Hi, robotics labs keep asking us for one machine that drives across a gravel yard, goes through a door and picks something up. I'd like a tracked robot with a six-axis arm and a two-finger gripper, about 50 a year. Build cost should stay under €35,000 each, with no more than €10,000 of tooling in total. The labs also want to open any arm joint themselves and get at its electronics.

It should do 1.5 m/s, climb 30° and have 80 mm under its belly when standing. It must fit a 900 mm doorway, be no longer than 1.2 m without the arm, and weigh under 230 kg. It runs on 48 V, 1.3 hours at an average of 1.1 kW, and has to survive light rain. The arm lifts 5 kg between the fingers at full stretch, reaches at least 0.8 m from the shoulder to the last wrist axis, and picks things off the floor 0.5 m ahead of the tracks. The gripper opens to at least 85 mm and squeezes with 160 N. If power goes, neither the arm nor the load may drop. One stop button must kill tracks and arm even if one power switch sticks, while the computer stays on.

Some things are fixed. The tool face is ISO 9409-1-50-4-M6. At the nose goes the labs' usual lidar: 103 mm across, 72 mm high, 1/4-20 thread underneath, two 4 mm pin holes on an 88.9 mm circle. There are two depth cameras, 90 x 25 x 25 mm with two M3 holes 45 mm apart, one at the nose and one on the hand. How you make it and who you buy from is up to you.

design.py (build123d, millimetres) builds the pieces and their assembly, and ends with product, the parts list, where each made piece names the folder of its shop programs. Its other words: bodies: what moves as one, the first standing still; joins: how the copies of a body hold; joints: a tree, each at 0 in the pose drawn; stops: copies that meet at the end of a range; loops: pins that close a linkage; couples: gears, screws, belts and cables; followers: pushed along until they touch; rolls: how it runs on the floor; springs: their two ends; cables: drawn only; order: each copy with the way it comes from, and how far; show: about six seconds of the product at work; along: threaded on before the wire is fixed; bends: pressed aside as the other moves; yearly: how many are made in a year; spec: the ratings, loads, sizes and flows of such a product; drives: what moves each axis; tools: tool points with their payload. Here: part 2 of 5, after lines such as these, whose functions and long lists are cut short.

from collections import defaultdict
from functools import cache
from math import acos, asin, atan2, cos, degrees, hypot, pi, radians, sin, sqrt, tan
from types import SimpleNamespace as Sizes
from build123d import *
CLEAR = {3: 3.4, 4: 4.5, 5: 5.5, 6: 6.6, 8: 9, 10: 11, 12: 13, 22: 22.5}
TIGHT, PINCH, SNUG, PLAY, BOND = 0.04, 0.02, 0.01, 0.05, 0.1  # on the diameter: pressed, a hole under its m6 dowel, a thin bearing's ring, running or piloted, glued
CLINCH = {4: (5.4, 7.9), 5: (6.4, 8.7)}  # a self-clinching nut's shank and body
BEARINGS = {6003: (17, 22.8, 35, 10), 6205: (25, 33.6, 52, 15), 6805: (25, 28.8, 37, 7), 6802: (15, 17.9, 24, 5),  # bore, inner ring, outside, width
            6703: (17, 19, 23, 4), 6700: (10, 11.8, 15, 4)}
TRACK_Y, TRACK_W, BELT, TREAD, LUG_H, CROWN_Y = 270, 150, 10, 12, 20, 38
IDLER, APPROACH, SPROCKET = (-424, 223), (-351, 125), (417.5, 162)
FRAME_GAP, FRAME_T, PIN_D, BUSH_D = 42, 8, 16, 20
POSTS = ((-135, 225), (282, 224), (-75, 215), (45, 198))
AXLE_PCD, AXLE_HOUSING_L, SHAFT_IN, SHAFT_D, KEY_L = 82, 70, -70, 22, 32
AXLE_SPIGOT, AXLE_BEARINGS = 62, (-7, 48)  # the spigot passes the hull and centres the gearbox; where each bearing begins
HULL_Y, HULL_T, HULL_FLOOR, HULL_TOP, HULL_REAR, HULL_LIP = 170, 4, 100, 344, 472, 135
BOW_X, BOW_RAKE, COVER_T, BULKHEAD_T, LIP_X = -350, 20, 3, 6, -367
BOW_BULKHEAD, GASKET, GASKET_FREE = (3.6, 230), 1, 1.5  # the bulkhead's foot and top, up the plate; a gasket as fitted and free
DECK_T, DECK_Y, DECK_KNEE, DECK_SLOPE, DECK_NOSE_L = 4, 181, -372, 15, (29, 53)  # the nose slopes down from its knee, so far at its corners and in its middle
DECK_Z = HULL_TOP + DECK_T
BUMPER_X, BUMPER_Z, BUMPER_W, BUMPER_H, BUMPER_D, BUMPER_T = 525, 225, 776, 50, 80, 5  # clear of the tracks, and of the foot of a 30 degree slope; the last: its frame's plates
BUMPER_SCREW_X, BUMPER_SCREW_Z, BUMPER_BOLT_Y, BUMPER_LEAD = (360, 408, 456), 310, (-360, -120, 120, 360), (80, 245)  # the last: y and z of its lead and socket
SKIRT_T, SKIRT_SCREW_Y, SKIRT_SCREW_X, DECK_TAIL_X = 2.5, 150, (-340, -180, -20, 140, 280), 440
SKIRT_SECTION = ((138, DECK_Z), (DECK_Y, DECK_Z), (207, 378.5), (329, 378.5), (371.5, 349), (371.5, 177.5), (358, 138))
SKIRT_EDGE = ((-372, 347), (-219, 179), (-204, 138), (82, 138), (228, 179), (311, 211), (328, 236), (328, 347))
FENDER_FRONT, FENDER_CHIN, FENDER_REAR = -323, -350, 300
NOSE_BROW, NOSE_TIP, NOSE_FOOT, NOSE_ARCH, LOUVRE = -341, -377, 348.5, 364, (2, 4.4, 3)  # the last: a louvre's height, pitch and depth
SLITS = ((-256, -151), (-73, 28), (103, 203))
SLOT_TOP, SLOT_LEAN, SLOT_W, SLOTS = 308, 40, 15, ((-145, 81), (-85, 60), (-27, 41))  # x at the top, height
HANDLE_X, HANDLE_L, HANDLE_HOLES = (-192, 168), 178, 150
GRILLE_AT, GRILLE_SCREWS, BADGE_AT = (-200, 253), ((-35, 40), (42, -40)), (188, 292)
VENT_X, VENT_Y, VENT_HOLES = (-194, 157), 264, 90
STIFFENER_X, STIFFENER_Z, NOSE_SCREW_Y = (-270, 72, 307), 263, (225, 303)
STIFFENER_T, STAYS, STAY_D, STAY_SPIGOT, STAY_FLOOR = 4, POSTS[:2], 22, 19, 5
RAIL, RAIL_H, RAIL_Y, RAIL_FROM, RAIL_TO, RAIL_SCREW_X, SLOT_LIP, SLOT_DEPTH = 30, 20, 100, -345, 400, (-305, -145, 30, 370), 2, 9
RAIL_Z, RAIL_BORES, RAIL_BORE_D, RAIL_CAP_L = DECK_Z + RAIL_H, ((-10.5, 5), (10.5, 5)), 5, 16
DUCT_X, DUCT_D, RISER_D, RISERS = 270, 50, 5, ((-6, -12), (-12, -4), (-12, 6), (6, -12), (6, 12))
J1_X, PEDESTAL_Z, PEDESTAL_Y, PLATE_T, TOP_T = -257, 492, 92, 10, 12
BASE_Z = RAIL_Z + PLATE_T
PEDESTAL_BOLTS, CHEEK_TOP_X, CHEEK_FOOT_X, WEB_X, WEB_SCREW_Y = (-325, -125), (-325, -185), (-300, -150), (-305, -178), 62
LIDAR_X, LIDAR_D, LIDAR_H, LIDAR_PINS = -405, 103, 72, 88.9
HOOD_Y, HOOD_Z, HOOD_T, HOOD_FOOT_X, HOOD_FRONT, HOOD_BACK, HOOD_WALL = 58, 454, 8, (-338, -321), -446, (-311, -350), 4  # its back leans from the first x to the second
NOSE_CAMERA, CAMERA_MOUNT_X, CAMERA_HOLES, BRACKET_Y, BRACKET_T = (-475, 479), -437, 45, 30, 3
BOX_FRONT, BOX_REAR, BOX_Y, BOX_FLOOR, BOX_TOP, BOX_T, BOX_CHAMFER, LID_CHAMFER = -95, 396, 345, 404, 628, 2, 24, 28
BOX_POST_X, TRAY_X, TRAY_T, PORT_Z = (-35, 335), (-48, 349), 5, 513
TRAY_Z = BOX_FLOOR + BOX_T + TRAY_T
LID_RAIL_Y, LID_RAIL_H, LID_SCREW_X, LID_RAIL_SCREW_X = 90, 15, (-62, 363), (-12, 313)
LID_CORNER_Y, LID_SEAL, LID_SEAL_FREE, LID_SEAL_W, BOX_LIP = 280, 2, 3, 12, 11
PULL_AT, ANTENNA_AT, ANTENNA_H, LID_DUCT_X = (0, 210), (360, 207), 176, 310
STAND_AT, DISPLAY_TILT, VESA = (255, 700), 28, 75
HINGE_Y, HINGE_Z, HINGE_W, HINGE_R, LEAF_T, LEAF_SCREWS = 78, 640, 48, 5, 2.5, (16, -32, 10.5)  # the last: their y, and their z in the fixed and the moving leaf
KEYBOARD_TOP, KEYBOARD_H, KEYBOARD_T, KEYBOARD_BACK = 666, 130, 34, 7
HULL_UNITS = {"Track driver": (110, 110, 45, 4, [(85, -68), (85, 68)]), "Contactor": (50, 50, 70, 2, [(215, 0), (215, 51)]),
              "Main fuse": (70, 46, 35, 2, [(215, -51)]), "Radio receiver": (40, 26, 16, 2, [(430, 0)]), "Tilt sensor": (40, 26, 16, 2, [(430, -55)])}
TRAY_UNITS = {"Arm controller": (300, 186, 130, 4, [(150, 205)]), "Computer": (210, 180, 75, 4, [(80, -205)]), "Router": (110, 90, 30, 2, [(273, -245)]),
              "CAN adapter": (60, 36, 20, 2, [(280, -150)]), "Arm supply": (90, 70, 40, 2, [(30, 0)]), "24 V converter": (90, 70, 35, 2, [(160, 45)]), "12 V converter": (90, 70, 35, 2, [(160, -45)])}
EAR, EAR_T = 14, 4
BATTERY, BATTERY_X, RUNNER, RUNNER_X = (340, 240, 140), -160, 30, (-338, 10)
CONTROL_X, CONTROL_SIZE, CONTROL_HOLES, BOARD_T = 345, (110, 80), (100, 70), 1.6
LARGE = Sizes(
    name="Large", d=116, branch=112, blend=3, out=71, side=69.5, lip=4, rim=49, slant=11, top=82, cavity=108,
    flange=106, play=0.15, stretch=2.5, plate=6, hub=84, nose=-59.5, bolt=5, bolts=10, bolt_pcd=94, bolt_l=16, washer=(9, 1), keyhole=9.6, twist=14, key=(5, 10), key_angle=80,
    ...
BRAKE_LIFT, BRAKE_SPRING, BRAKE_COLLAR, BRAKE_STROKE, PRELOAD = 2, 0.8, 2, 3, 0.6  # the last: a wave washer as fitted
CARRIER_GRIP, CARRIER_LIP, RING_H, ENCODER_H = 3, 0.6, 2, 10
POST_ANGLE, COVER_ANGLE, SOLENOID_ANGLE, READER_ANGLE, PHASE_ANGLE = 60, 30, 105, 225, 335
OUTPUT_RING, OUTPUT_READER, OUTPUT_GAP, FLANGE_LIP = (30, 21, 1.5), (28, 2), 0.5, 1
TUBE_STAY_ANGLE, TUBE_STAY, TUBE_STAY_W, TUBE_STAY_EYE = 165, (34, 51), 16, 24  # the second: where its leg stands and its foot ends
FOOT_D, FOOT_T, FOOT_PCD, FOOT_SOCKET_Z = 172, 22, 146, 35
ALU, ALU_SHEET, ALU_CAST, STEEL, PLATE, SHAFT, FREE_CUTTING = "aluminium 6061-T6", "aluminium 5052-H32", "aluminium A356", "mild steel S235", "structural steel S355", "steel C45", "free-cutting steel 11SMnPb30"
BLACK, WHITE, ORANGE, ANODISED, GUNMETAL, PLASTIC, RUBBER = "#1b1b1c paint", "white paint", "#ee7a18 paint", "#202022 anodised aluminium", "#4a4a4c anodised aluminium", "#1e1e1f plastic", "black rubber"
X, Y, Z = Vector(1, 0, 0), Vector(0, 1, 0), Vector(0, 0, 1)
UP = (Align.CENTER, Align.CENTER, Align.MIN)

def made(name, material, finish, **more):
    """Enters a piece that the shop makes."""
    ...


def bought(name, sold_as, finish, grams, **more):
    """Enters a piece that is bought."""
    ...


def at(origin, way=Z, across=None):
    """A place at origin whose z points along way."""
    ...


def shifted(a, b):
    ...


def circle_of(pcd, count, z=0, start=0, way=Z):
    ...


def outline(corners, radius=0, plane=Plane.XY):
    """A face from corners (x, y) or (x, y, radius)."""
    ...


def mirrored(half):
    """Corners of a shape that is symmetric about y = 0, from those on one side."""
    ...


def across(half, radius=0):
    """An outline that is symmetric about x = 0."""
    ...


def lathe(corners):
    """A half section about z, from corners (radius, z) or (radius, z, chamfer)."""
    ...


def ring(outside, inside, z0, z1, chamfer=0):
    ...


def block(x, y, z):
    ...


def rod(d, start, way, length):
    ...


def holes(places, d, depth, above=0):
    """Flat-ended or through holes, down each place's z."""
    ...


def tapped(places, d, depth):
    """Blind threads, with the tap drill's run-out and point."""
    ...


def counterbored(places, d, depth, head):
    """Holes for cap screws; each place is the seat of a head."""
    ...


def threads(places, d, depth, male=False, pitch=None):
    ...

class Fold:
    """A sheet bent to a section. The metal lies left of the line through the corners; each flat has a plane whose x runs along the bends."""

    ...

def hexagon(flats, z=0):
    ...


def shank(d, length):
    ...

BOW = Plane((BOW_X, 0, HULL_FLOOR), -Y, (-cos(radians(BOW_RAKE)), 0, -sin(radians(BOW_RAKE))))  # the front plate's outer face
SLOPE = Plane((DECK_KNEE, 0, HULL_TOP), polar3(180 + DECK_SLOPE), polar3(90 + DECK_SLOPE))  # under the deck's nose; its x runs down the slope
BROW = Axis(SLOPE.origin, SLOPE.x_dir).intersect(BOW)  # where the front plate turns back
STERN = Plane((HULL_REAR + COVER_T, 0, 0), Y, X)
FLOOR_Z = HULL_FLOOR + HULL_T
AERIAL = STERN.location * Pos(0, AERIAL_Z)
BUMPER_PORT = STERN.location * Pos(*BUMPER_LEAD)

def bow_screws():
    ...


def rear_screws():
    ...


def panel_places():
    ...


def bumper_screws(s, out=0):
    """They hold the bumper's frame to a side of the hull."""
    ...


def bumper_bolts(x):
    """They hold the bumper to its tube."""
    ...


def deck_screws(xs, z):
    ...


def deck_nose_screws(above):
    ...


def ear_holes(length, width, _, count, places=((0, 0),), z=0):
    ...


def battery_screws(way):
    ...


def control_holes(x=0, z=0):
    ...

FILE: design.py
@made("Hull tub", STEEL, BLACK)
def make_hull_tub():
    fold = Fold([(-HULL_LIP, HULL_TOP), (-HULL_Y, HULL_TOP), (-HULL_Y, HULL_FLOOR), (HULL_Y, HULL_FLOOR), (HULL_Y, HULL_TOP), (HULL_LIP, HULL_TOP)], HULL_T, HULL_T)
    high, floor_x, lip_x = fold.lengths[1], BOW_X + 3.5, LIP_X
    raked = lambda up: BOW_X + COVER_T / cos(radians(BOW_RAKE)) - (up + 2 * HULL_T) * tan(radians(BOW_RAKE))
    brow = BROW.Z - COVER_T - HULL_FLOOR - 2 * HULL_T  # from here the wall's top follows the front plate's flange
    wall = [(floor_x, 0), (raked(4), 4), (raked(brow - 4), brow - 4), (BROW.X + 9, brow + 1.5), (BROW.X + 9 + (high - brow - 1.5) / tan(radians(DECK_SLOPE)), high), (HULL_REAR, high), (HULL_REAR, 0)]
    with BuildPart() as p:
        add([fold.strip(2, floor_x, HULL_REAR), fold.flat(3, wall), fold.flat(1, [(x, high - up) for x, up in wall])])
        add([fold.bend(k, x, HULL_REAR) for k, x in enumerate((lip_x, floor_x, floor_x, lip_x))] + [fold.strip(k, lip_x, HULL_REAR) for k in (0, 4)])
        for s in (1, -1):
            axle = at((SPROCKET[0], s * HULL_Y, SPROCKET[1]), Y * s, X)
            holes([axle], AXLE_SPIGOT + 0.4, HULL_T)
            holes([axle * h for h in circle_of(AXLE_PCD, 4, 0, 45)] + [at((x, s * HULL_Y, z), Y * s) for x, z in POSTS], CLEAR[8], HULL_T)
            holes(bumper_screws(s), 5, HULL_T)
        holes(deck_screws((*SKIRT_SCREW_X, DECK_TAIL_X), HULL_TOP), CLINCH[5][0], HULL_T)
        holes([h for unit in HULL_UNITS.values() for h in ear_holes(*unit, FLOOR_Z)], 4, HULL_T)
        holes([Pos(BATTERY_X, 0, FLOOR_Z) * h for h in battery_screws(Z)], CLEAR[6], HULL_T)
        holes(control_holes(CONTROL_X, FLOOR_Z), 3, HULL_T)
    return p.part


INSIDE_Y, UNDER_LIP = HULL_Y - HULL_T, HULL_TOP - HULL_T
# A hatch's plane, screws, the right half of its frame, and the foot and top of its opening
BOW_HATCH = BOW, bow_screws(), [(INSIDE_Y - 4, BOW_BULKHEAD[0]), (INSIDE_Y, BOW_BULKHEAD[0] + 4), (INSIDE_Y, BOW_BULKHEAD[1])], (31, 210)
STERN_HATCH = STERN, rear_screws(), [(INSIDE_Y - 4, FLOOR_Z), (INSIDE_Y, FLOOR_Z + 4), (INSIDE_Y, UNDER_LIP - 4), (INSIDE_Y - 4, UNDER_LIP), (HULL_LIP - 0.3, UNDER_LIP), (HULL_LIP - 0.3, HULL_TOP)], (134, 318)


def hatch_frame(plane, screws, half, opening, depth, thick, hole):
    """A frame inside the hull, from depth behind its cover."""
    with BuildPart() as p:
        extrude(plane.offset(-COVER_T - depth) * across(half), -thick)
        extrude(plane * across([(INSIDE_Y - 24, up) for up in opening], 15), -20, mode=Mode.SUBTRACT)
        holes(screws, hole, 20)
    return p.part


@made("Front bulkhead", STEEL, BLACK)
def make_front_bulkhead():
    return hatch_frame(*BOW_HATCH, GASKET, BULKHEAD_T, 5)


@made("Rear bulkhead", STEEL, BLACK)
def make_rear_bulkhead():
    return hatch_frame(*STERN_HATCH, GASKET, BULKHEAD_T, 5)


@made("Front gasket", "foam", RUBBER)  # closed-cell EPDM; the cover seats on a washer in each hole and squeezes it by a third
def make_front_gasket():
    return hatch_frame(*BOW_HATCH, GASKET - GASKET_FREE, GASKET_FREE, 10.4)


@made("Rear gasket", "foam", RUBBER)
def make_rear_gasket():
    return hatch_frame(*STERN_HATCH, GASKET - GASKET_FREE, GASKET_FREE, 10.4)


@made("Bow strip", STEEL, BLACK)  # closes the hull between the front bulkhead and the deck
def make_bow_strip():
    top = BOW.from_local_coords((0, BOW_BULKHEAD[1], -COVER_T - GASKET - BULKHEAD_T))
    with BuildPart() as p:
        add(Fold([(top.X - 5, top.Z), (LIP_X, top.Z), (LIP_X, HULL_TOP)], COVER_T, COVER_T, Plane.XZ).whole(-INSIDE_Y, INSIDE_Y))
    return p.part


@made("Battery runner", STEEL, BLACK)  # the battery slides out on two of them, level with the bow's sill
def make_battery_runner():
    with BuildPart() as p:
        with BuildSketch(Plane.YZ.offset(RUNNER_X[0])):
            RectangleRounded(RUNNER, RUNNER, 4)
            RectangleRounded(RUNNER - 4, RUNNER - 4, 2, mode=Mode.SUBTRACT)
        extrude(amount=RUNNER_X[1] - RUNNER_X[0])
        holes([Pos(BATTERY_X + h.position.X, 0, RUNNER / 2) for h in battery_screws(Z)[::2]], CLEAR[6], RUNNER)
    return p.part


@made("Front plate", STEEL, BLACK)
def make_front_plate():
    fold = Fold([(p.X, p.Z) for p in (SLOPE.from_local_coords((1, 0)), BROW, BOW.origin)], COVER_T, COVER_T, Plane.XZ)
    with BuildPart() as p:
        add(fold.whole(-HULL_Y, HULL_Y))
        holes(bow_screws(), CLEAR[5], COVER_T)
        holes(deck_nose_screws(0), CLINCH[5][0], COVER_T)
    return p.part


@made("Rear panel", STEEL, BLACK)
def make_rear_panel():
    with BuildPart() as p:
        extrude(outline([(-HULL_Y, HULL_FLOOR), (HULL_Y, HULL_FLOOR), (HULL_Y, HULL_TOP), (-HULL_Y, HULL_TOP)], 8, STERN), -COVER_T)
        holes(rear_screws(), CLEAR[5], COVER_T)
        holes([*panel_places(), BUMPER_PORT], CLEAR[22], COVER_T)
        holes([AERIAL], CLEAR[8], COVER_T)
    return p.part


@made("Deck", STEEL, WHITE)
def make_deck():
    tip, (corner, middle) = SLOPE.from_local_coords((DECK_NOSE_L[1], 0)), DECK_NOSE_L
    fold = Fold([(tip.X, tip.Z), (DECK_KNEE, HULL_TOP), (HULL_REAR + COVER_T, HULL_TOP)], DECK_T, DECK_T, Plane.XZ)
    with BuildPart() as p:
        add(fold.whole(-DECK_Y, DECK_Y))
        with BuildSketch(SLOPE):
            with BuildLine():
                ThreePointArc((corner, DECK_Y), (middle - 0.5, 0), (corner, -DECK_Y))
                Polyline((corner, -DECK_Y), (middle + 1, -DECK_Y), (middle + 1, DECK_Y), (corner, DECK_Y))
            make_face()
        extrude(amount=2 * DECK_T, both=True, mode=Mode.SUBTRACT)
        holes(deck_screws((*SKIRT_SCREW_X, DECK_TAIL_X), DECK_Z) + deck_nose_screws(DECK_T), CLEAR[5], DECK_T)
        holes([Pos(x, s * RAIL_Y, DECK_Z) for x in RAIL_SCREW_X for s in (1, -1)], CLEAR[6], DECK_T)
        holes([Pos(DUCT_X, 0, DECK_Z)], DUCT_D, DECK_T)
    return p.part


def t_slot(top):
    """Slot 8 of the 30 series."""
    half = [(4, top + 1), (4, top - SLOT_LIP), (8, top - SLOT_LIP), (8, top - 5), (4, top - SLOT_DEPTH)]
    return outline([*half, *((-y, z) for y, z in reversed(half))], 0.5, Plane.YZ)


def rail(start, end, high):
    with BuildPart() as p:
        with BuildSketch(Plane.YZ.offset(start)):
            RectangleRounded(RAIL, high, 1.5, align=(Align.CENTER, Align.MIN))
            with Locations(*RAIL_BORES):
                Circle(RAIL_BORE_D / 2, mode=Mode.SUBTRACT)
        extrude(amount=end - start)
        extrude(Pos(start) * t_slot(high), end - start, mode=Mode.SUBTRACT)
    return p.part


@made("Deck rail", "aluminium 6063-T6", "aluminium")
def make_deck_rail():
    with BuildPart() as p:
        add(rail(0, RAIL_TO - RAIL_FROM, RAIL_H))
        holes([at((x - RAIL_FROM, 0, 0), -Z) for x in RAIL_SCREW_X], 6, RAIL_H - SLOT_DEPTH)
    return p.part


@made("Rail cap", "PA12", "#2c2c2d plastic")
def make_rail_cap():
    with BuildPart() as p:
        extrude(outline(mirrored([(0, RAIL / 2), (6 - RAIL_CAP_L, RAIL / 2), (-RAIL_CAP_L, RAIL / 2 - 6)]), 1, Plane.XY.offset(0.3)), RAIL_H - 0.6)
        add([at((0, *spot), X) * Solid.revolve(lathe([(0, 0), (RAIL_BORE_D / 2 - BOND, 0), (RAIL_BORE_D / 2 - BOND, 8, 0.6), (0, 8)]), 360, Axis.Z) for spot in RAIL_BORES])
    return p.part


def panel_part(front, behind):
    """A 22 mm panel fitting: its face's half section, a threaded neck and a body."""
    with BuildPart() as p:
        revolve(lathe([(0, -behind), (10, -behind), (10, -12), (11, -12), (11, 0), *front]))
    return p.part


PANEL_THREAD = threads([Pos()], 22, 12, True)


@bought("Stop button", "emergency stop button 22 mm, four break contacts 60 V 10 A", "#c81e1e plastic", 45, threads=PANEL_THREAD)
def make_stop_button():
    return panel_part([(15, 0), (15, 8), (10, 8), (10, 14), (20, 14), (20, 24, 3), (0, 24)], 40)


@bought("Main switch", "key switch 22 mm, two poles, 60 V 10 A", "chrome", 40, threads=PANEL_THREAD)
def make_main_switch():
    return panel_part([(14, 0), (14, 5, 1), (8, 5), (8, 12), (0, 12)], 40)


@bought("Voltage display", "panel voltmeter 22 mm, 60 V", PLASTIC, 15, threads=PANEL_THREAD)
def make_voltage_display():
    return panel_part([(14.5, 0), (14.5, 9, 1), (0, 9)], 35)


@bought("Panel socket", "four-pin panel socket 22 mm, 60 V 5 A, with screw cap", "chrome", 35, threads=PANEL_THREAD)  # power and CAN
def make_panel_socket():
    return panel_part([(14, 0), (14, 3), (11.5, 3), (11.5, 14, 1), (0, 14)], 20)


@bought("Charging socket", "two-pin bayonet panel socket 22 mm, 60 V 15 A, with cap", PLASTIC, 30, threads=PANEL_THREAD)  # takes no other plug of the robot
def make_charging_socket():
    return panel_part([(15, 0), (15, 3), (13.5, 3), (13.5, 18, 2), (0, 18)], 20)


@bought("Receiver aerial", "dome aerial 2.4 GHz, bulkhead M8, IP67", PLASTIC, 20, threads=threads([Pos()], 8, 12, True))
def make_receiver_aerial():
    with BuildPart() as p:
        revolve(lathe([*shank(8, 12), (18, 0), (16, 24, 5), (0, 24)]))
    return p.part


@bought("Bumper socket", "two-pin panel socket 22 mm, IP67, with its plug", PLASTIC, 30, threads=PANEL_THREAD)
def make_bumper_socket():
    return panel_part([(14, 0), (14, 3), (11.5, 3), (11.5, 20, 1), (0, 20)], 20)


@made("Bumper tube", STEEL, BLACK)
def make_bumper_tube():
    with BuildPart() as p:
        with BuildSketch(Plane.XZ):
            RectangleRounded(RUNNER, RUNNER, 4)
            RectangleRounded(RUNNER - 4, RUNNER - 4, 2, mode=Mode.SUBTRACT)
        extrude(amount=BUMPER_W / 2, both=True)
        holes(bumper_bolts(-RUNNER / 2), CLEAR[6], RUNNER)
    return p.part


@made("Bumper plate", STEEL, BLACK)  # lies in its own xy as (x, z)
def make_bumper_plate():
    low, high = BUMPER_Z - RUNNER / 2, BUMPER_Z + RUNNER / 2
    with BuildPart() as p:
        extrude(outline([(348, 288), (455, 288), (BUMPER_X, low, 0), (BUMPER_X, high, 0), (482, 332), (348, 332)], 4), BUMPER_T / 2, both=True)
        holes([Pos(x, BUMPER_SCREW_Z, BUMPER_T / 2) for x in BUMPER_SCREW_X], CLEAR[5], BUMPER_T)
    return p.part


@bought("Stern bumper", f"pressure-sensitive safety bumper {BUMPER_W} x {BUMPER_H} x {BUMPER_D}, gives 40 mm, contact strip with end resistor, four M6 threads in its back", RUBBER, 1100, threads=threads(bumper_bolts(0), 6, 18))
def make_stern_bumper():
    half = BUMPER_H / 2
    with BuildPart() as p:
        extrude(outline([(0, -half), (BUMPER_D, -half, 12), (BUMPER_D, half, 12), (0, half)], plane=Plane.XZ), BUMPER_W / 2, both=True)
        holes(bumper_bolts(0), 6, 18)
    return p.part


def unit_box(length, width, height, count, _, fins=False):
    """A bought box with two mounting ears and a row of terminals on top."""
    with BuildPart() as p:
        extrude(outline(mirrored([(-length / 2, width / 2), (length / 2, width / 2)]), 3), height)
        Box(length + 2 * EAR, width - 6, EAR_T, align=UP)
        holes(ear_holes(length, width, height, count, z=EAR_T), CLEAR[4], EAR_T)
        add(block((length / 2 - 16, length / 2 - 4), (5 - width / 2, width / 2 - 5), (height, height + 8)))
        if fins:
            add([block((6 - length / 2, length / 2 - 24), (y - 1, y + 1), (height, height + 6)) for y in range(10 - width // 2, width // 2 - 5, 10)])
    return p.part


@bought("Battery", "lithium iron phosphate battery 48 V 30 Ah with 100 A protection board, thermistor and carrying handle", "#2a4f8f plastic", 15500, threads=threads(battery_screws(-Z), 6, 15))
def make_battery():
    """Screwed on from under the hull, with its terminals and its handle behind the front plate."""
    length, width, height = BATTERY
    with BuildPart() as p:
        extrude(outline(mirrored([(-length / 2, width / 2), (length / 2, width / 2)]), 6), height)
        add(block((4 - length / 2, 16 - length / 2), (20 - width / 2, width / 2 - 20), (height, height + 8)))
        grip = [(0, 65), (-40, 55, 10), (-40, -55, 10), (0, -65), (0, -55), (-32, -47, 5), (-32, 47, 5), (0, 55)]
        extrude(outline(grip, plane=Plane((-length / 2, 0, height - 40))), 20)
        holes(battery_screws(-Z), 6, 15)
    return p.part


@bought("Track driver", "brushless servo driver 48 V 30 A, 60 A peak, CAN, brake output", ANODISED, 650)
def make_track_driver():
    return unit_box(*HULL_UNITS["Track driver"], True)


@bought("Contactor", "DC contactor 48 V 100 A with mirror contact and timed precharge, coil 48 V 5 W", PLASTIC, 380)
def make_contactor():
    return unit_box(*HULL_UNITS["Contactor"])


@bought("Main fuse", "fuse block 58 V, five ways: 100 A drives, 40 A arm, 10 A auxiliaries, 10 A charging, 3 A control", PLASTIC, 140)
def make_main_fuse():
    return unit_box(*HULL_UNITS["Main fuse"])


@bought("Radio receiver", "remote control receiver 2.4 GHz 5 V with aerial socket", PLASTIC, 20)
def make_radio_receiver():
    return unit_box(*HULL_UNITS["Radio receiver"])


@bought("Tilt sensor", "two-axis tilt sensor 5 V 30 mA", PLASTIC, 25)
def make_tilt_sensor():
    return unit_box(*HULL_UNITS["Tilt sensor"])


@made("Vehicle board", "FR4", "#1c6b34 plastic")
def make_vehicle_board():
    with BuildPart() as p:
        with BuildSketch():
            RectangleRounded(*CONTROL_SIZE, 3)
        extrude(amount=BOARD_T)
        holes(control_holes(z=BOARD_T), 3.2, BOARD_T)
    return p.part


# ---------------------------------------------------------------- skirts; drawn for the right side
SKIRT = Fold(SKIRT_SECTION, SKIRT_T, SKIRT_T)
SKIRT_Y, FENDER_Z = SKIRT_SECTION[4][0] + SKIRT_T, SKIRT_SECTION[2][1] + SKIRT_T


def on_side(x, z, side=1):
    return at((x, side * SKIRT_Y, z), Y * side, X * -side)


def on_chamfer(x, side=1):
    spot, way = SKIRT.planes[3].from_local_coords((x, SKIRT.lengths[3] / 2, SKIRT_T)), SKIRT.planes[3].z_dir
    return at((x, side * spot.Y, spot.Z), (0, side * way.Y, way.Z), X)


def nose_screws(z, side=1):
    return [Pos(FENDER_FRONT + 12, side * y, z) for y in NOSE_SCREW_Y]


def skirt_edge(k, corners):
    """Corners (x, z) in the plane of flat k."""
    plane = SKIRT.planes[k]
    return [(c[0], (c[1] - plane.origin.Z) / plane.y_dir.Z, *c[2:]) for c in corners]


@made("Right skirt", STEEL, WHITE)
def make_right_skirt():
    tip, knee, toe, heel, hock, rump, haunch, tail = SKIRT_EDGE
    long, chin, slit = SKIRT.lengths, FENDER_CHIN, (-108, 100)
    spans = lambda a, b, gaps: list(zip([a, *(g[1] for g in gaps)], [*(g[0] for g in gaps), b]))
    with BuildPart() as p:
        add([SKIRT.strip(0, chin, tail[0]), SKIRT.bend(0, chin, tail[0]), SKIRT.bend(1, FENDER_FRONT, FENDER_REAR), SKIRT.strip(2, FENDER_FRONT, FENDER_REAR)])
        add(SKIRT.flat(1, [(chin, 0), (tail[0], 0), (FENDER_REAR, long[1]), (FENDER_FRONT, long[1])]))
        add([SKIRT.bend(2, *s) for s in spans(FENDER_FRONT, FENDER_REAR, SLITS[1:2])])
        add(SKIRT.flat(3, [(FENDER_FRONT, 0), (FENDER_REAR, 0), (tail[0], long[3]), (chin, long[3])]))
        add([SKIRT.bend(3, *s) for s in spans(chin, tail[0], SLITS)])
        add(SKIRT.flat(4, [(tip[0], 0), (knee[0], long[4]), (hock[0], long[4]), *skirt_edge(4, [(*rump, 30), (*haunch, 30)]), (tail[0], 0)]))
        add([SKIRT.bend(4, *s) for s in spans(knee[0], hock[0], [slit])])
        add(SKIRT.flat(5, [(knee[0], 0), (toe[0], long[5], 10), (heel[0], long[5], 30), (hock[0], 0)]))
        for k, gaps in ((2, SLITS[1:2]), (3, SLITS), (4, [slit])):  # relief slits along the bends
            add([SKIRT.planes[k + 1] * block(g, (-1, 1.5), (-1, SKIRT_T + 1)) for g in gaps], mode=Mode.SUBTRACT)
        for x, high in SLOTS:
            low = x + high * tan(radians(SLOT_LEAN))
            slot = [(x - SLOT_W / 2, SLOT_TOP), (x + SLOT_W / 2, SLOT_TOP), (low + SLOT_W / 2, SLOT_TOP - high), (low - SLOT_W / 2, SLOT_TOP - high)]
            add(SKIRT.flat(4, skirt_edge(4, [(*c, 1.5) for c in slot])), mode=Mode.SUBTRACT)
        holes([on_side(-331, 332)], 19, SKIRT_T)
        holes([on_side(x, STIFFENER_Z) for x in STIFFENER_X], CLEAR[4], SKIRT_T)
        holes(nose_screws(FENDER_Z), CLEAR[3], SKIRT_T)
        holes([on_side(*shifted(GRILLE_AT, s)) for s in GRILLE_SCREWS] + [Pos(x + s * VENT_HOLES / 2, VENT_Y, FENDER_Z) for x in VENT_X for s in (1, -1)], CLEAR[3], SKIRT_T)
        holes([on_chamfer(x + s * HANDLE_HOLES / 2) for x in HANDLE_X for s in (1, -1)], CLEAR[6], SKIRT_T)
        holes([Pos(x, SKIRT_SCREW_Y, DECK_Z + SKIRT_T) for x in SKIRT_SCREW_X], CLEAR[5], SKIRT_T)
    return p.part


@made("Left skirt", STEEL, WHITE)
def make_left_skirt():
    return mirror(make_right_skirt(), Plane.XZ)


@bought("Right edging", "self-adhesive edge trim for 2.5 sheet, 1 m, right", "#c0202a rubber", 40, material="TPE", flexible=True)
def make_right_edging():
    line = [(SKIRT_EDGE[0][0] - 9, SKIRT_EDGE[0][1] + 10), *((*c, r) for c, r in zip(SKIRT_EDGE[1:7], (0, 10, 30, 0, 30, 30))), (SKIRT_EDGE[7][0], SKIRT_EDGE[7][1] + 10)]
    face = outline(line, plane=Plane.XZ.offset(-SKIRT_Y - 5))
    (y, top), (_, knee), (foot_y, foot) = SKIRT_SECTION[4:]
    sleeve = Fold([(y - 1.2, top - 5), (y - 1.2, knee), (foot_y - 1.2 - (y - foot_y) / 4, foot - (knee - foot) / 4)], SKIRT_T + 2.4, SKIRT_T - 1.2)
    with BuildPart() as p:
        add(sleeve.whole(-400, 350))
        extrude(Face(face.outer_wire().offset_2d(2), [face.outer_wire().offset_2d(-4)]), 40, dir=-Y, mode=Mode.INTERSECT)
        add(make_right_skirt(), mode=Mode.SUBTRACT)
    return p.part


@bought("Left edging", "self-adhesive edge trim for 2.5 sheet, 1 m, left", "#c0202a rubber", 40, material="TPE", flexible=True)
def make_left_edging():
    return mirror(make_right_edging(), Plane.XZ)


@made("Right nose", "PA12", PLASTIC)
def make_right_nose():
    """A louvred arch that carries the fender's section on to a sloping face; a wall closes it, and a tongue lies under the fender."""
    under, (high, pitch, deep) = FENDER_Z - SKIRT_T, LOUVRE
    inner, outer, foot = SKIRT_SECTION[2][0] - 1, SKIRT_SECTION[3][0] + 1, NOSE_FOOT
    section = [(DECK_Y + 0.5, foot), (DECK_Y + 0.5, foot + 3.5), (inner, FENDER_Z), (outer, FENDER_Z), (SKIRT_Y, foot + 2), (SKIRT_Y, foot)]
    arch = [(inner + 5, foot - 5), (inner + 23, NOSE_ARCH), (outer - 9, NOSE_ARCH), (outer + 19, foot - 5)]
    wall = [(DECK_Y + 0.5, foot - 9), (DECK_Y + 0.5, foot + 1), (inner, NOSE_ARCH), (outer + 10, NOSE_ARCH), (SKIRT_Y - 5, foot + 1), (SKIRT_Y - 5, foot - 9)]
    front, face_x = Plane.YZ.offset(NOSE_TIP - 1), lambda z: NOSE_TIP + (z - foot) * (NOSE_BROW - NOSE_TIP) / (FENDER_Z - foot)
    with BuildSketch() as field:
        add(outline(section))
        add(outline(arch), mode=Mode.SUBTRACT)
        offset(amount=-2, kind=Kind.INTERSECTION)
    with BuildPart() as p:
        extrude(outline(section, plane=front), FENDER_FRONT - NOSE_TIP + 1)
        extrude(outline([(NOSE_TIP, foot), (FENDER_CHIN - 3, foot), (FENDER_FRONT - 0.5, FENDER_Z), (NOSE_BROW, FENDER_Z)], plane=Plane.XZ), 400, both=True, mode=Mode.INTERSECT)
        extrude(outline(arch, plane=front), FENDER_FRONT - NOSE_TIP + 1, mode=Mode.SUBTRACT)
        extrude(outline(wall, plane=Plane.YZ.offset(FENDER_CHIN - 4)), -3)
        for z in (foot + 3 + pitch * k for k in range(7)):
            slots = field.sketch & outline([(0, z), (400, z), (400, z + high), (0, z + high)])
            add([Solid.extrude(front * slot, X * (face_x(z + high) + deep - front.origin.X)) for slot in slots.faces()], mode=Mode.SUBTRACT)
        add(block((FENDER_FRONT - 13, FENDER_FRONT + 20), (NOSE_SCREW_Y[0] - 9, NOSE_SCREW_Y[1] + 9), (under - 7, under)))
        holes(nose_screws(under), 4, 4.8)
    return p.part


@made("Left nose", "PA12", PLASTIC)
def make_left_nose():
    return mirror(make_right_nose(), Plane.XZ)


@made("Skirt stiffener", STEEL, BLACK)
def make_skirt_stiffener():
    with BuildPart() as p:
        with BuildSketch():
            add(outline(mirrored([(STIFFENER_X[0] - 8, 10), (STIFFENER_X[2] + 8, 10)]), 4))
            add([outline([(x - 24, 0, 0), (x - 13.5, z - STIFFENER_Z - 13.5, 11), (x + 13.5, z - STIFFENER_Z - 13.5, 11), (x + 24, 0, 0)]) for x, z in STAYS])
        extrude(amount=STIFFENER_T / 2, both=True)
        holes([Pos(x, 0, STIFFENER_T / 2) for x in STIFFENER_X], 4, STIFFENER_T)
        holes([Pos(x, z - STIFFENER_Z, STIFFENER_T / 2) for x, z in STAYS], STAY_SPIGOT + 0.2, STIFFENER_T)
    return p.part


@made("Skirt stay", STEEL, BLACK)  # carries the skirt and its handles on the track frame
def make_skirt_stay():
    long = SKIRT_Y - SKIRT_T - STIFFENER_T - (TRACK_Y + FRAME_GAP / 2 + FRAME_T)
    with BuildPart() as p:
        revolve(lathe([(CLEAR[8] / 2, 0), (STAY_D / 2, 0, 0.5), (STAY_D / 2, long), (STAY_SPIGOT / 2, long), (STAY_SPIGOT / 2, long + 3, 0.3), (7, long + 3), (7, STAY_FLOOR), (CLEAR[8] / 2, STAY_FLOOR)]))
    return p.part


@made("Handle", ALU, "#6a6a6c anodised aluminium")
def make_handle():
    end = HANDLE_L / 2
    half = [(end, 0, 0), (end, 9, 3), (end - 17, 26, 5), (17 - end, 26, 5), (-end, 9, 3), (-end, 0, 0), (24 - end, 0, 0), (34 - end, 16, 5), (end - 34, 16, 5), (end - 24, 0, 0)]
    with BuildPart() as p:
        extrude(outline(half, plane=Plane.XZ), 8, both=True)
        tapped([at((s * HANDLE_HOLES / 2, 0, 0), -Z) for s in (1, -1)], 6, 9)
    return p.part


@made("Left grille", "PA12", "#2c2c2d plastic")
def make_left_grille():
    rib_lean = 50
    with BuildPart() as p:
        extrude(outline([(-72, 58), (-6, 58), (81, -46), (75, -58), (9, -58), (-78, 46)], 2), 15)
        extrude(outline([(-62, 48), (-10, 48), (68, -45), (66, -48), (14, -48), (-64, 45)], plane=Plane.XY.offset(15)), -4, mode=Mode.SUBTRACT)
        add([Pos(2 - 0.84 * y, y, 11) * Rot(0, 0, 90 - rib_lean) * block((-21, 21), (-1.5, 1.5), (0, 3.5)) for y in range(-36, 37, 6)])
        holes([at((x, y, 0), -Z) for x, y in GRILLE_SCREWS], 2.3, 9)
    return p.part


@made("Right grille", "PA12", "#2c2c2d plastic")
def make_right_grille():
    return mirror(make_left_grille(), Plane.YZ)

@made("Fender vent", "PA12", "#2c2c2d plastic")
def make_fender_vent():
    with BuildPart() as p:
        extrude(outline(mirrored([(-57, 34), (-46, 45), (46, 45), (57, 34)]), 2), 6)
        add([block((x - 1.5, x + 1.5), (-37, 37), (3, 6)) for x in range(-36, 37, 6)], mode=Mode.SUBTRACT)
        holes([at((s * VENT_HOLES / 2, 0, 0), -Z) for s in (1, -1)], 4, 4.8)
    return p.part


@made("Badge plate", ALU_SHEET, "#2c2c2d paint")
def make_badge_plate():
    with BuildPart() as p:
        extrude(outline(mirrored([(-91, 18), (91, 18)]), 2), 4)
    return p.part


# ---------------------------------------------------------------- pedestal and lidar
CHEEK_Y, CHEEK_TOP = PEDESTAL_Y - PLATE_T / 2, PEDESTAL_Z - TOP_T
LIDAR_PIN = Pos(LIDAR_X, LIDAR_PINS / 2, BASE_Z)  # its screw centres the lidar, and one dowel clocks it


def pedestal_screws(cheek_x, z, way):
    return [at((x, s * y, z), way) for xs, y in ((cheek_x, CHEEK_Y), (WEB_X, WEB_SCREW_Y)) for x in xs for s in (1, -1)]


def hood_screws(z):
    return [at((x, s * HOOD_Y, z), -Z) for x in HOOD_FOOT_X for s in (1, -1)]


def bracket_screws(above=0):
    return [Pos(CAMERA_MOUNT_X, s * 12, HOOD_Z + HOOD_T + above) for s in (1, -1)]


def foot_bolts(z):
    return [Pos(J1_X, 0, z) * h for h in circle_of(FOOT_PCD, 4, 0, 45)]


def foot_pins(z, way=Z):
    return circle_of(FOOT_PCD, 2, z, 90, way)


def pedestal_bolts():
    return [Pos(x, s * RAIL_Y, BASE_Z) for x in PEDESTAL_BOLTS for s in (1, -1)]


def base_screws():
    return pedestal_screws(CHEEK_FOOT_X, RAIL_Z + 5.5, -Z)


@made("Pedestal base", ALU, WHITE)
def make_pedestal_base():
    wide = RAIL_Y + RAIL / 2
    with BuildPart() as p:
        extrude(outline(mirrored([(-458, 30, 10), (-432, 54, 10), (-362, 70, 12), (-345, wide, 6), (-100, wide, 6)]), plane=Plane.XY.offset(RAIL_Z)), PLATE_T)
        extrude(outline(mirrored([(-285, 50), (-198, 50)]), 12, Plane.XY.offset(RAIL_Z)), PLATE_T, mode=Mode.SUBTRACT)
        extrude(outline(mirrored([(-346, 10), (-316, 10)]), 6, Plane.XY.offset(RAIL_Z)), PLATE_T, mode=Mode.SUBTRACT)  # for the lidar's cable
        counterbored(base_screws(), 5, PLATE_T, 5.5)
        counterbored(hood_screws(RAIL_Z + 5.5), 4, PLATE_T, 5.5)
        holes(pedestal_bolts() + [Pos(LIDAR_X, 0, BASE_Z)], CLEAR[6], PLATE_T)
        holes([LIDAR_PIN], 4 - PINCH, PLATE_T)
    return p.part


@made("Pedestal cheek", ALU, WHITE)
def make_pedestal_cheek():
    edge = [(-344, CHEEK_TOP, 0), (-344, 461, 2), (-323, 453, 6), (-318, 404, 6), (-344, 394, 2), (-344, BASE_Z, 0), (-102, BASE_Z, 0), (-102, 396, 2), (-131, 404, 8), (-158, 453, 6), (-146, 461, 2), (-157, CHEEK_TOP, 0)]
    with BuildPart() as p:
        extrude(outline(edge, plane=Plane.XZ), PLATE_T / 2, both=True)
        extrude(outline([(-283, 451), (-199, 451), (-181, 407), (-269, 407)], 5.5, Plane.XZ), PLATE_T, both=True, mode=Mode.SUBTRACT)
        tapped([Pos(x, 0, CHEEK_TOP) for x in CHEEK_TOP_X] + [at((x, 0, BASE_Z), -Z) for x in CHEEK_FOOT_X], 5, 11)
    return p.part


@made("Pedestal web", ALU, WHITE)
def make_pedestal_web():
    y = PEDESTAL_Y - PLATE_T - 0.2
    with BuildPart() as p:
        add(block((-PLATE_T / 2, PLATE_T / 2), (-y, y), (BASE_Z, CHEEK_TOP)))
        extrude(outline([(-50, 396), (50, 396), (50, 452), (-50, 452)], 8, Plane.YZ), PLATE_T, both=True, mode=Mode.SUBTRACT)
        tapped([at((0, s * WEB_SCREW_Y, z), way) for s in (1, -1) for z, way in ((CHEEK_TOP, Z), (BASE_Z, -Z))], 5, 11)
    return p.part


@made("Pedestal top", ALU, WHITE)
def make_pedestal_top():
    with BuildPart() as p:
        extrude(outline(mirrored([(-344, PEDESTAL_Y + 1.5), (-160, PEDESTAL_Y + 1.5)]), 3, Plane.XY.offset(CHEEK_TOP)), TOP_T)
        counterbored(pedestal_screws(CHEEK_TOP_X, PEDESTAL_Z - 5.5, Z), 5, TOP_T, 5.5)
        holes(foot_bolts(PEDESTAL_Z), 8, TOP_T)
        holes([Pos(J1_X) * h for h in foot_pins(PEDESTAL_Z)], 6 - PINCH, TOP_T)
    return p.part


@made("Lidar hood", "PA12", "white plastic")
def make_lidar_hood():
    """A roof on two grooved legs, with a wall between them behind the lidar."""
    wide, top, (heel, nape) = HOOD_Y + PLATE_T / 2, HOOD_Z + HOOD_T, HOOD_BACK
    with BuildPart() as p:
        extrude(outline([(-346, BASE_Z), (heel, BASE_Z), (nape, top, 3), (HOOD_FRONT + 3, top), (HOOD_FRONT, HOOD_Z), (-424, HOOD_Z), (-368, 439, 5)], plane=Plane.XZ), wide, both=True)
        extrude(outline(mirrored([(HOOD_FRONT - 3, 38), (-424, wide), (heel, wide)]), plane=Plane.XY.offset(BASE_Z)), top - BASE_Z, mode=Mode.INTERSECT)
        lean = (nape - heel) * (HOOD_Z - BASE_Z) / (top - BASE_Z)
        extrude(outline([(HOOD_FRONT, BASE_Z), (heel - HOOD_WALL, BASE_Z), (heel - HOOD_WALL + lean, HOOD_Z), (HOOD_FRONT, HOOD_Z)], plane=Plane.XZ), wide - PLATE_T, both=True, mode=Mode.SUBTRACT)
        for s in (1, -1):
            with BuildSketch(Plane.XZ.offset(s * wide)):
                with Locations((-348, 414), (-338, 414)):
                    SlotOverall(48, 4, rotation=112)
            extrude(amount=-s * 1.2, mode=Mode.SUBTRACT)
        holes(hood_screws(BASE_Z), 5, 7)
        holes(bracket_screws(), 5, HOOD_T)
    return p.part


@made("Camera bracket", "PA12", "white plastic")
def make_camera_bracket():
    """A hollow wedge: a front plate and a foot between two cheeks."""
    (x, z), foot, rear = NOSE_CAMERA, HOOD_Z + HOOD_T, CAMERA_MOUNT_X + 6
    with BuildPart() as p:
        extrude(outline([(x, foot), (rear, foot), (rear, z + 3, 3), (x + BRACKET_T, z + 13), (x, z + 13)], plane=Plane.XZ), BRACKET_Y, both=True)
        add(block((x + BRACKET_T, rear), (BRACKET_T - BRACKET_Y, BRACKET_Y - BRACKET_T), (foot + BRACKET_T, z + 13)), mode=Mode.SUBTRACT)
        holes([at((rear - 15, BRACKET_Y, z - 5), Y)], 7, 2 * BRACKET_Y)
        holes(bracket_screws(BRACKET_T), CLEAR[4], BRACKET_T)
        counterbored([at((x + 2, s * CAMERA_HOLES / 2, z), X) for s in (1, -1)], 3, 2, BRACKET_T - 2)
    return p.part


CAMERA_SCREWS = [at((s * CAMERA_HOLES / 2, 0, 0), -Z) for s in (1, -1)]
CAMERA = "depth camera 90 x 25 x 25, GMSL2, 12 V 3.5 W over its coax"


@bought("Camera", CAMERA, "aluminium", 66, threads=threads(CAMERA_SCREWS, 3, 5))
def make_camera():
    with BuildPart() as p:
        with BuildSketch():
            SlotOverall(90, 25)
        extrude(amount=25)
        fillet(p.edges().group_by(Axis.Z)[0], 3)
        with BuildSketch(Plane.XY.offset(25)):
            SlotOverall(87, 22)
        extrude(amount=-1.5, mode=Mode.SUBTRACT)
        holes(CAMERA_SCREWS, 3, 5)
    return p.part


@bought("Camera glass", CAMERA, "#26262a plastic", 6)
def make_camera_glass():
    with BuildPart() as p:
        with BuildSketch(Plane.XY.offset(23.5)):
            SlotOverall(87, 22)
        extrude(amount=1.5)
        holes([Pos(x, 0, 25) for x in (-32, -17, 4, 32)], 9, 0.5)
    return p.part


LIDAR = "16-beam lidar 12 V 8 W, Ethernet"
TRIPOD = 6.35, 1.27  # 1/4-20 UNC


@bought("Lidar base", LIDAR, "aluminium", 450, threads=threads([Rot(180, 0, 0)], TRIPOD[0], 8, pitch=TRIPOD[1]))
def make_lidar_base():
    with BuildPart() as p:
        revolve(lathe([(0, 0), (LIDAR_D / 2, 0, 1.5), (LIDAR_D / 2, 19), (0, 19)]))
        holes([Rot(180, 0, 0)], TRIPOD[0], 8)
        holes(circle_of(LIDAR_PINS, 2, 0, 90, -Z), 4 + PLAY, 5.5)
    return p.part


@bought("Lidar window", LIDAR, "#17191c plastic", 250)
def make_lidar_window():
    with BuildPart() as p:
        revolve(ring(LIDAR_D - 1, 0, 19, 55))
    return p.part


@bought("Lidar top", LIDAR, "aluminium", 130)
def make_lidar_top():
    with BuildPart() as p:
        revolve(lathe([(0, 55), (LIDAR_D / 2, 55), (LIDAR_D / 2, LIDAR_H, 3), (0, LIDAR_H)]))
    return p.part


@bought("Lidar screw", "socket screw 1/4-20 UNC x 5/8", "steel", 6, threads=threads([Pos()], TRIPOD[0], 16, True, TRIPOD[1]))
def make_lidar_screw():
    with BuildPart() as p:
        revolve(lathe([*shank(TRIPOD[0], 16), (4.75, 0), (4.75, 6.35), (0, 6.35)]))
        extrude(hexagon(4.76, 6.35), -3, mode=Mode.SUBTRACT)
    return p.part


# ---------------------------------------------------------------- enclosure
EAVES = BOX_TOP - LID_CHAMFER
LIP_Z = EAVES - (BOX_T + LID_SEAL) * sqrt(2)  # the walls turn in under the lid's slopes, and its seal lies between
BOX_HALF = [(BOX_Y - BOX_CHAMFER, BOX_FLOOR), (BOX_Y, BOX_FLOOR + BOX_CHAMFER), (BOX_Y, LIP_Z), (BOX_Y - BOX_LIP, LIP_Z + BOX_LIP)]
BOX_SECTION = [*((-y, z) for y, z in reversed(BOX_HALF)), *BOX_HALF]
FLANGE_Z = BOX_TOP - BOX_T - LID_SEAL


def box_posts(z):
    return [Pos(x, s * RAIL_Y, z) for x in BOX_POST_X for s in (1, -1)]


def lid_screws(z, xs=LID_SCREW_X, ys=(LID_RAIL_Y, LID_CORNER_Y)):
    return [Pos(x, s * y, z) for x in xs for y in ys for s in (1, -1)]


def rail_screws(z, xs=LID_RAIL_SCREW_X):
    return lid_screws(z, xs, [LID_RAIL_Y])


HINGES = [Pos(BOX_REAR + HINGE_R, s * HINGE_Y, HINGE_Z) for s in (1, -1)]


def leaf_screws(x, moving, way, hinges=HINGES):
    """x is measured from the hinges' axis."""
    return [place * at((x, s * LEAF_SCREWS[0], LEAF_SCREWS[1 + moving]), way) for place in hinges for s in (1, -1)]


def hinge_nuts():
    return leaf_screws(-HINGE_R - BOX_T, False, -X)


@made("Enclosure post", ALU, ANODISED)
def make_enclosure_post():
    with BuildPart() as p:
        revolve(ring(RAIL, CLEAR[6], 0, BOX_FLOOR - RAIL_Z, 0.5))
    return p.part


@made("Enclosure tub", ALU_SHEET, BLACK)
def make_enclosure_tub():
    with BuildPart() as p:
        add(Fold(BOX_SECTION, BOX_T, BOX_T).whole(BOX_FRONT, BOX_REAR))
        holes(box_posts(BOX_FLOOR + BOX_T), CLEAR[6], BOX_T)
        holes([Pos(DUCT_X, 0, BOX_FLOOR + BOX_T)], DUCT_D, BOX_T)
        with BuildSketch(Plane.XY.offset(BOX_FLOOR)):  # vents and drains, out of the rain
            with Locations(*(TRAY_UNITS[name][4][0] for name in ("Arm controller", "Computer"))):
                with GridLocations(0, 12, 1, 8):
                    SlotOverall(120, 5)
        extrude(amount=BOX_T, mode=Mode.SUBTRACT)
    return p.part


def end_wall(x, way):
    """An end of the enclosure at x, with a flange under the lid that points along way."""
    foot, y, corner, wide = BOX_FLOOR + BOX_T, BOX_Y - BOX_T, BOX_T * tan(pi / 8), LID_CORNER_Y + 15
    fold = Fold([(0, foot), (0, FLANGE_Z), (-45, FLANGE_Z)], BOX_T, BOX_T, Plane((x, 0, 0), X * -way, Y * way))
    (high, long), rise, edge, step = fold.lengths, BOX_CHAMFER + corner - BOX_T, FLANGE_Z - foot, BOX_T / sqrt(2)
    lip = BOX_Y - BOX_LIP, LIP_Z + BOX_LIP - foot
    half = [(y - rise, 0, BOX_T), (y, rise, BOX_T), (y, LIP_Z - corner - foot, BOX_T), (lip[0] - step, lip[1] - step), lip, (sum(lip) - edge, edge),
            (wide + 2, edge), (wide + 2, high - 2), (wide, high - 2), (wide, high)]
    flange = [(wide, 0), (wide, long), *((ANTENNA_AT[1] + s * 15, out) for s, out in ((1, long), (1, 14), (-1, 14), (-1, long)))]
    with BuildPart() as p:
        add([fold.flat(k, [*side, *((-c[0], *c[1:]) for c in reversed(side))]) for k, side in enumerate((half, flange))] + [fold.bend(0, -wide, wide)])
        holes(lid_screws(FLANGE_Z, [LID_SCREW_X[way < 0]]), CLINCH[4][0], BOX_T)
    return p.part


@made("Front wall", ALU_SHEET, BLACK)
def make_front_wall():
    with BuildPart() as p:
        add(end_wall(BOX_FRONT, 1))
        holes([at((BOX_FRONT, 0, PORT_Z), -X)], DUCT_D, BOX_T)
    return p.part


@made("Rear wall", ALU_SHEET, BLACK)
def make_rear_wall():
    with BuildPart() as p:
        add(end_wall(BOX_REAR, -1))
        holes(hinge_nuts(), CLINCH[4][0], BOX_T)
    return p.part


@made("Lid", ALU_SHEET, WHITE)
def make_lid():
    with BuildPart() as p:
        add(Fold([(BOX_Y, EAVES), (BOX_Y - LID_CHAMFER, BOX_TOP), (LID_CHAMFER - BOX_Y, BOX_TOP), (-BOX_Y, EAVES)], BOX_T, BOX_T).whole(BOX_FRONT, BOX_REAR))
        holes(lid_screws(BOX_TOP), CLEAR[4], BOX_T)
        holes(rail_screws(BOX_TOP), CLINCH[4][0], BOX_T)
        holes([Pos(PULL_AT[0], s * PULL_AT[1], BOX_TOP) for s in (1, -1)], CLEAR[22], BOX_T)
        holes([Pos(ANTENNA_AT[0], s * ANTENNA_AT[1], BOX_TOP) for s in (1, -1)], CLEAR[8], BOX_T)
        holes([Pos(LID_DUCT_X, 0, BOX_TOP)], 20, BOX_T)
    return p.part


@bought("Lid seal", "self-adhesive EPDM sponge strip 12 x 3, 2.4 m", RUBBER, 15, material="foam")  # all round under the lid, squeezed by a third
def make_lid_seal():
    skin = lambda t: [(BOX_Y - t / sqrt(2), EAVES - t / sqrt(2)), (BOX_Y - LID_CHAMFER - t * tan(pi / 8), BOX_TOP - t, max(0, 2 * BOX_T - t))]
    half, inner = [*skin(BOX_T)[::-1], *skin(BOX_T + LID_SEAL_FREE)], BOX_Y - LID_SEAL_W
    with BuildPart() as p:
        extrude(Plane.YZ.offset(BOX_FRONT) * across(half), BOX_REAR - BOX_FRONT, dir=X)
        add(block((BOX_FRONT + LID_SEAL_W, BOX_REAR - LID_SEAL_W), (-inner, inner), (BOX_FLOOR, BOX_TOP)), mode=Mode.SUBTRACT)
    return p.part


@bought("Lid spacer", "thick washer DIN 7349, 5.3 x 15 x 2", "stainless steel", 2.4)
def make_lid_spacer():
    with BuildPart() as p:
        revolve(ring(15, 5.3, 0, LID_SEAL))
    return p.part


@made("Tray", ALU_SHEET, "aluminium")
def make_tray():
    with BuildPart() as p:
        extrude(outline(mirrored([(x, 302) for x in TRAY_X]), 10, Plane.XY.offset(TRAY_Z)), -TRAY_T)
        for name in ("Arm controller", "Computer"):
            length, width, _, _, [(x, y)] = TRAY_UNITS[name]
            extrude(Pos(x, y, TRAY_Z) * outline(mirrored([(15 - length / 2, width / 2 - 20), (length / 2 - 15, width / 2 - 20)]), 12), -TRAY_T, mode=Mode.SUBTRACT)
        holes([h for unit in TRAY_UNITS.values() for h in ear_holes(*unit, TRAY_Z)], 4, TRAY_T)
        holes(box_posts(TRAY_Z), CLEAR[6], TRAY_T)
        holes([Pos(DUCT_X, 0, TRAY_Z)], DUCT_D + 10, TRAY_T)
    return p.part


@made("Lid rail", "aluminium 6063-T6", "aluminium")
def make_lid_rail():
    with BuildPart() as p:
        add(rail(LID_SCREW_X[0] - 12, LID_SCREW_X[1] + 12, LID_RAIL_H))
        holes([Pos(x, 0, LID_RAIL_H - SLOT_DEPTH) for x in LID_SCREW_X + LID_RAIL_SCREW_X], CLEAR[4], LID_RAIL_H - SLOT_DEPTH)
    return p.part


@bought("Lid pull", "flush finger pull 42 x 28, M22x1", PLASTIC, 14, threads=PANEL_THREAD)
def make_lid_pull():
    with BuildPart() as p:
        extrude(outline(mirrored([(-21, 14), (21, 14)]), 2), 2)
        revolve(ring(22, 0, -12, 0))
        holes([Pos(0, 0, 2)], 18, 11)
    return p.part


@bought("Antenna", "rod antenna 2.4 GHz and 4G, bulkhead M8", PLASTIC, 28, threads=threads([Pos()], 8, 12, True))
def make_antenna():
    with BuildPart() as p:
        revolve(lathe([*shank(8, 12), (7, 0), (7, 8), (4.5, 12), (4.5, ANTENNA_H, 1), (0, ANTENNA_H)]))
    return p.part


STAND = "display stand VESA 75 with torque hinge"
STAND_H = STAND_AT[1] - BOX_TOP - LID_RAIL_H
VESA_SCREWS = [at((a * VESA / 2, b * VESA / 2, 28), -Z) for a in (1, -1) for b in (1, -1)]


@bought("Stand foot", STAND, BLACK, 380)
def make_stand_foot():
    with BuildPart() as p:
        extrude(outline(mirrored([(-28, 35), (-62, 105), (28, 105), (34, 30)])), 5)
        loft([outline(mirrored([(-r, w), (r, w)]), 6, Plane.XY.offset(z)) for z, r, w in ((5, 26, 60), (12, 19, 30), (24, 15, 19))], ruled=True)
        extrude(outline([(-15, 24), (15, 24), (15, STAND_H + 15, 14), (-15, STAND_H + 15, 14)], plane=Plane.XZ), 19, both=True)
        add(block((-20, 20), (-9.1, 9.1), (STAND_H - 17, STAND_H + 20)), mode=Mode.SUBTRACT)
        holes([at((0, 19, STAND_H), Y)], 8.1, 38)
        holes([Pos(0, s * LID_RAIL_Y, 5) for s in (1, -1)], CLEAR[6], 5)
    return p.part


@bought("Stand head", STAND, BLACK, 170)
def make_stand_head():
    with BuildPart() as p:
        extrude(outline([(-13, -13, 12), (13, -13, 12), (13, 24), (-13, 24)], plane=Plane.XZ), 9, both=True)
        add(rod(8, (0, -19, 0), Y, 38))
        extrude(outline(mirrored([(-46, 46), (46, 46)]), 8, Plane.XY.offset(24)), 4)
        holes([Pos(0, 0, -4) * h for h in VESA_SCREWS], CLEAR[4], 4)
    return p.part


@bought("Display", "display 12.5 inch, 12 V 8 W, VESA 75", PLASTIC, 750, threads=threads(VESA_SCREWS, 4, 6))
def make_display():
    with BuildPart() as p:
        extrude(outline(mirrored([(-121, 165), (99, 165)]), 2, Plane.XY.offset(39)), 7)
        loft([outline(mirrored([(a, w), (b, w)]), plane=Plane.XY.offset(z)) for z, a, b, w in ((28, -48, 48, 50), (39, -66, 56, 78))])
        extrude(outline([(52, 39), (60, 29), (92, 29), (99, 39)], plane=Plane.XZ), 150, both=True)
        add([block((x, x + 7), sorted((s * 70, s * y)), (37, 39)) for x, y in ((-108, 160), (-92, 150), (-76, 140)) for s in (1, -1)])
        add([Pos(-95, s * y, 37) * Rot(0, 0, -s * 25) * block((-20, 20), (-3, 3), (0, 2)) for y in (26, 44) for s in (1, -1)])
        add([block((-124, -119), (-55, 55), (39, 46)), *(block((-85, -35), sorted((s * 164, s * 168)), (39, 46)) for s in (1, -1))])
        add([block((x, x + 9), sorted((s * 164, s * 184)), (39, 45)) for x in (42, 62, 82) for s in (1, -1)])  # plugs
        holes(VESA_SCREWS, 4, 6)
    return p.part


HINGE = "torque hinge 48 wide, 1.2 N m, stainless"
KNUCKLE = 20  # the width of the hinge's middle knuckle


@bought("Hinge leaf", HINGE, "stainless steel", 52)
def make_hinge_leaf():
    low = LEAF_SCREWS[1] - 7
    with BuildPart() as p:
        add([block((-HINGE_R, LEAF_T - HINGE_R), (-w / 2, w / 2), (low, top)) for w, top in ((HINGE_W, -HINGE_R - 3), (KNUCKLE, 0))])
        add([rod(d, (0, -w / 2, 0), Y, w) for d, w in ((2 * HINGE_R, KNUCKLE), (HINGE_R, HINGE_W))])
        holes(leaf_screws(LEAF_T - HINGE_R, False, X, [Pos()]), CLEAR[4], LEAF_T)
    return p.part


@bought("Hinge wing", HINGE, "stainless steel", 26)
def make_hinge_wing():
    half = KNUCKLE / 2 + PLAY
    with BuildPart() as p:
        add([rod(2 * HINGE_R, (0, -HINGE_W / 2, 0), Y, HINGE_W), block((HINGE_R - LEAF_T, HINGE_R), (-HINGE_W / 2, HINGE_W / 2), (0, LEAF_SCREWS[2] + 4.5))])
        add(block((-HINGE_R, HINGE_R), (-half, half), (-HINGE_R, HINGE_R + 1.5)), mode=Mode.SUBTRACT)
        holes([at((0, HINGE_W / 2, 0), Y)], HINGE_R + PLAY, HINGE_W)
        holes(leaf_screws(HINGE_R - LEAF_T, True, -X, [Pos()]), CLEAR[4], LEAF_T)
    return p.part


KEYBOARD = "wireless industrial keyboard 320 x 130, four M4 inserts in its back"
KEYBOARD_SCREWS = leaf_screws(HINGE_R, True, -X)


def keyboard_face(inset):
    """It hangs behind the enclosure, and folds up for typing."""
    half = [(148 - inset, -inset), (160 - inset, -22), (146 - inset, -44), (146 - inset, inset - KEYBOARD_H)]
    return Plane((BOX_REAR + 2 * HINGE_R, 0, KEYBOARD_TOP), Y, X) * across(half, 4)


@bought("Keyboard", KEYBOARD, "#e8582c plastic", 300)
def make_keyboard():
    with BuildPart() as p:
        extrude(keyboard_face(0), KEYBOARD_T)
        extrude(keyboard_face(2), KEYBOARD_BACK, mode=Mode.SUBTRACT)
    return p.part


@bought("Keyboard back", KEYBOARD, PLASTIC, 120, threads=threads(KEYBOARD_SCREWS, 4, 6))
def make_keyboard_back():
    with BuildPart() as p:
        extrude(keyboard_face(2), KEYBOARD_BACK)
        holes(KEYBOARD_SCREWS, 4, 6)
    return p.part


@bought("Arm controller", "arm motion controller, logic 24 V, drive bus 48 V 40 A, CAN and Ethernet, two-channel stop input", "#8c8f94 paint", 4200)
def make_arm_controller():
    return unit_box(*TRAY_UNITS["Arm controller"])


@bought("Computer", "fanless industrial computer 12 V 65 W, 16 GB, 256 GB, two GMSL2 camera inputs", ANODISED, 2400)
def make_computer():
    return unit_box(*TRAY_UNITS["Computer"], True)


@bought("Router", "router 2.4 GHz and 4G, 12 V 6 W", PLASTIC, 350)
def make_router():
    return unit_box(*TRAY_UNITS["Router"])


@bought("CAN adapter", "USB to CAN adapter 5 V", PLASTIC, 50)
def make_can_adapter():
    return unit_box(*TRAY_UNITS["CAN adapter"])


@bought("Arm supply", "DC power module 48 V 40 A with current limit and brake chopper", "aluminium", 600)
def make_arm_supply():
    return unit_box(*TRAY_UNITS["Arm supply"], True)


@bought("24 V converter", "DC converter 48 V to 24 V 10 A", "aluminium", 380)
def make_24_v_converter():
    return unit_box(*TRAY_UNITS["24 V converter"], True)


@bought("12 V converter", "DC converter 24 V to 12 V 20 A", "aluminium", 380)
def make_12_v_converter():
    return unit_box(*TRAY_UNITS["12 V converter"], True)


# ---------------------------------------------------------------- arm modules
def side_face(m):
    return Pos(m.side) * Rot(0, 90, 0)


def rim_plane(m):
    return Plane(Pos(0, 0, m.rim) * Rot(0, -m.slant, 0))


def cover_top(m):
    return m.ledge + m.cover_t


def collar_z(m):
    """The shaft's shoulder for the brake's collar."""
    return cover_top(m) + BRAKE_LIFT + m.brake[2] + BRAKE_SPRING


def ring_z(m):
    """Where the encoder's carrier begins, over the collar's circlip."""
    return collar_z(m) + BRAKE_COLLAR + m.clip[1] + 0.3


def tube_bearing_z(m):
    return ring_z(m) + CARRIER_GRIP + CARRIER_LIP


def inner_seal_z(m):
    """A hat reducer's lies in the flange, on the rotor shaft; a cup reducer's in the wave generator, on the cable tube."""
    return m.spline[0] + m.pilot[1] - m.inner_seal[2] if m.hat else m.wave[0]


def front_bearing_z():
    """Of a large module's cable tube: in the flange, under the seal."""
    return inner_seal_z(LARGE) - BEARINGS[LARGE.tube_bearing][3]


def output_reader_z():
    return front_bearing_z() - FLANGE_LIP - OUTPUT_RING[2] - OUTPUT_GAP - OUTPUT_READER[1]


def tube_stay_screws(z):
    return [Pos(LARGE.post_r, s * TUBE_STAY_W / 4, z) for s in (1, -1)]


def board_top(m):
    return cover_top(m) + m.post + m.board_t


def coupling_bolts(m, z=0):
    return circle_of(m.bolt_pcd, m.bolts, z, 180 / m.bolts)


def gear_screws(m, z):
    return circle_of(m.gear_pcd, m.gear_screws, z, 180 / m.gear_screws, -Z)


def spline_screws(m, z):
    return circle_of(m.spline_pcd, m.spline_screws, z, 0, -Z)


def posts(m, z, angle=POST_ANGLE):
    return circle_of(2 * m.post_r, 3, z, angle)


def ears(m, z=0):
    """The two screws of the brake solenoid or the encoder reader."""
    start, long, wide = m.solenoid
    return [Pos(start + long - 3, s * (wide / 2 + 3.5), z) for s in (1, -1)]


def plug_place(m, name):
    """A plug of the driver board; all stand on its top, under the cap."""
    r, angle = m.plugs[name]
    return Rot(0, 0, angle) * Pos(r)


def key_places(m):
    """The inner ends of the two keys that clock a coupling and lock it against turning back."""
    return [Rot(0, 0, m.key_angle + turn) * Pos(m.branch / 2 - m.key[1], 0, m.lip - m.key[0]) for turn in (0, 180)]


def key_way(m, play=0):
    half = (m.key[0] + play) / 2
    return Face(Wire([Edge.make_three_point_arc((0, half), (-half, 0), (0, -half)), *Wire.make_polygon([(0, -half), (20, -half), (20, half), (0, half)], close=False).edges()]))


def key_ways(m, face, high, play=0):
    add([face * place * Solid.extrude(key_way(m, play), Z * (m.key[0] - m.lip + high)) for place in key_places(m)], mode=Mode.SUBTRACT)


def coupling_key(m):
    wide, long = m.key
    with BuildPart() as p:
        add(block((0, long), (-wide / 2, wide / 2), (0, wide)))
    return p.part
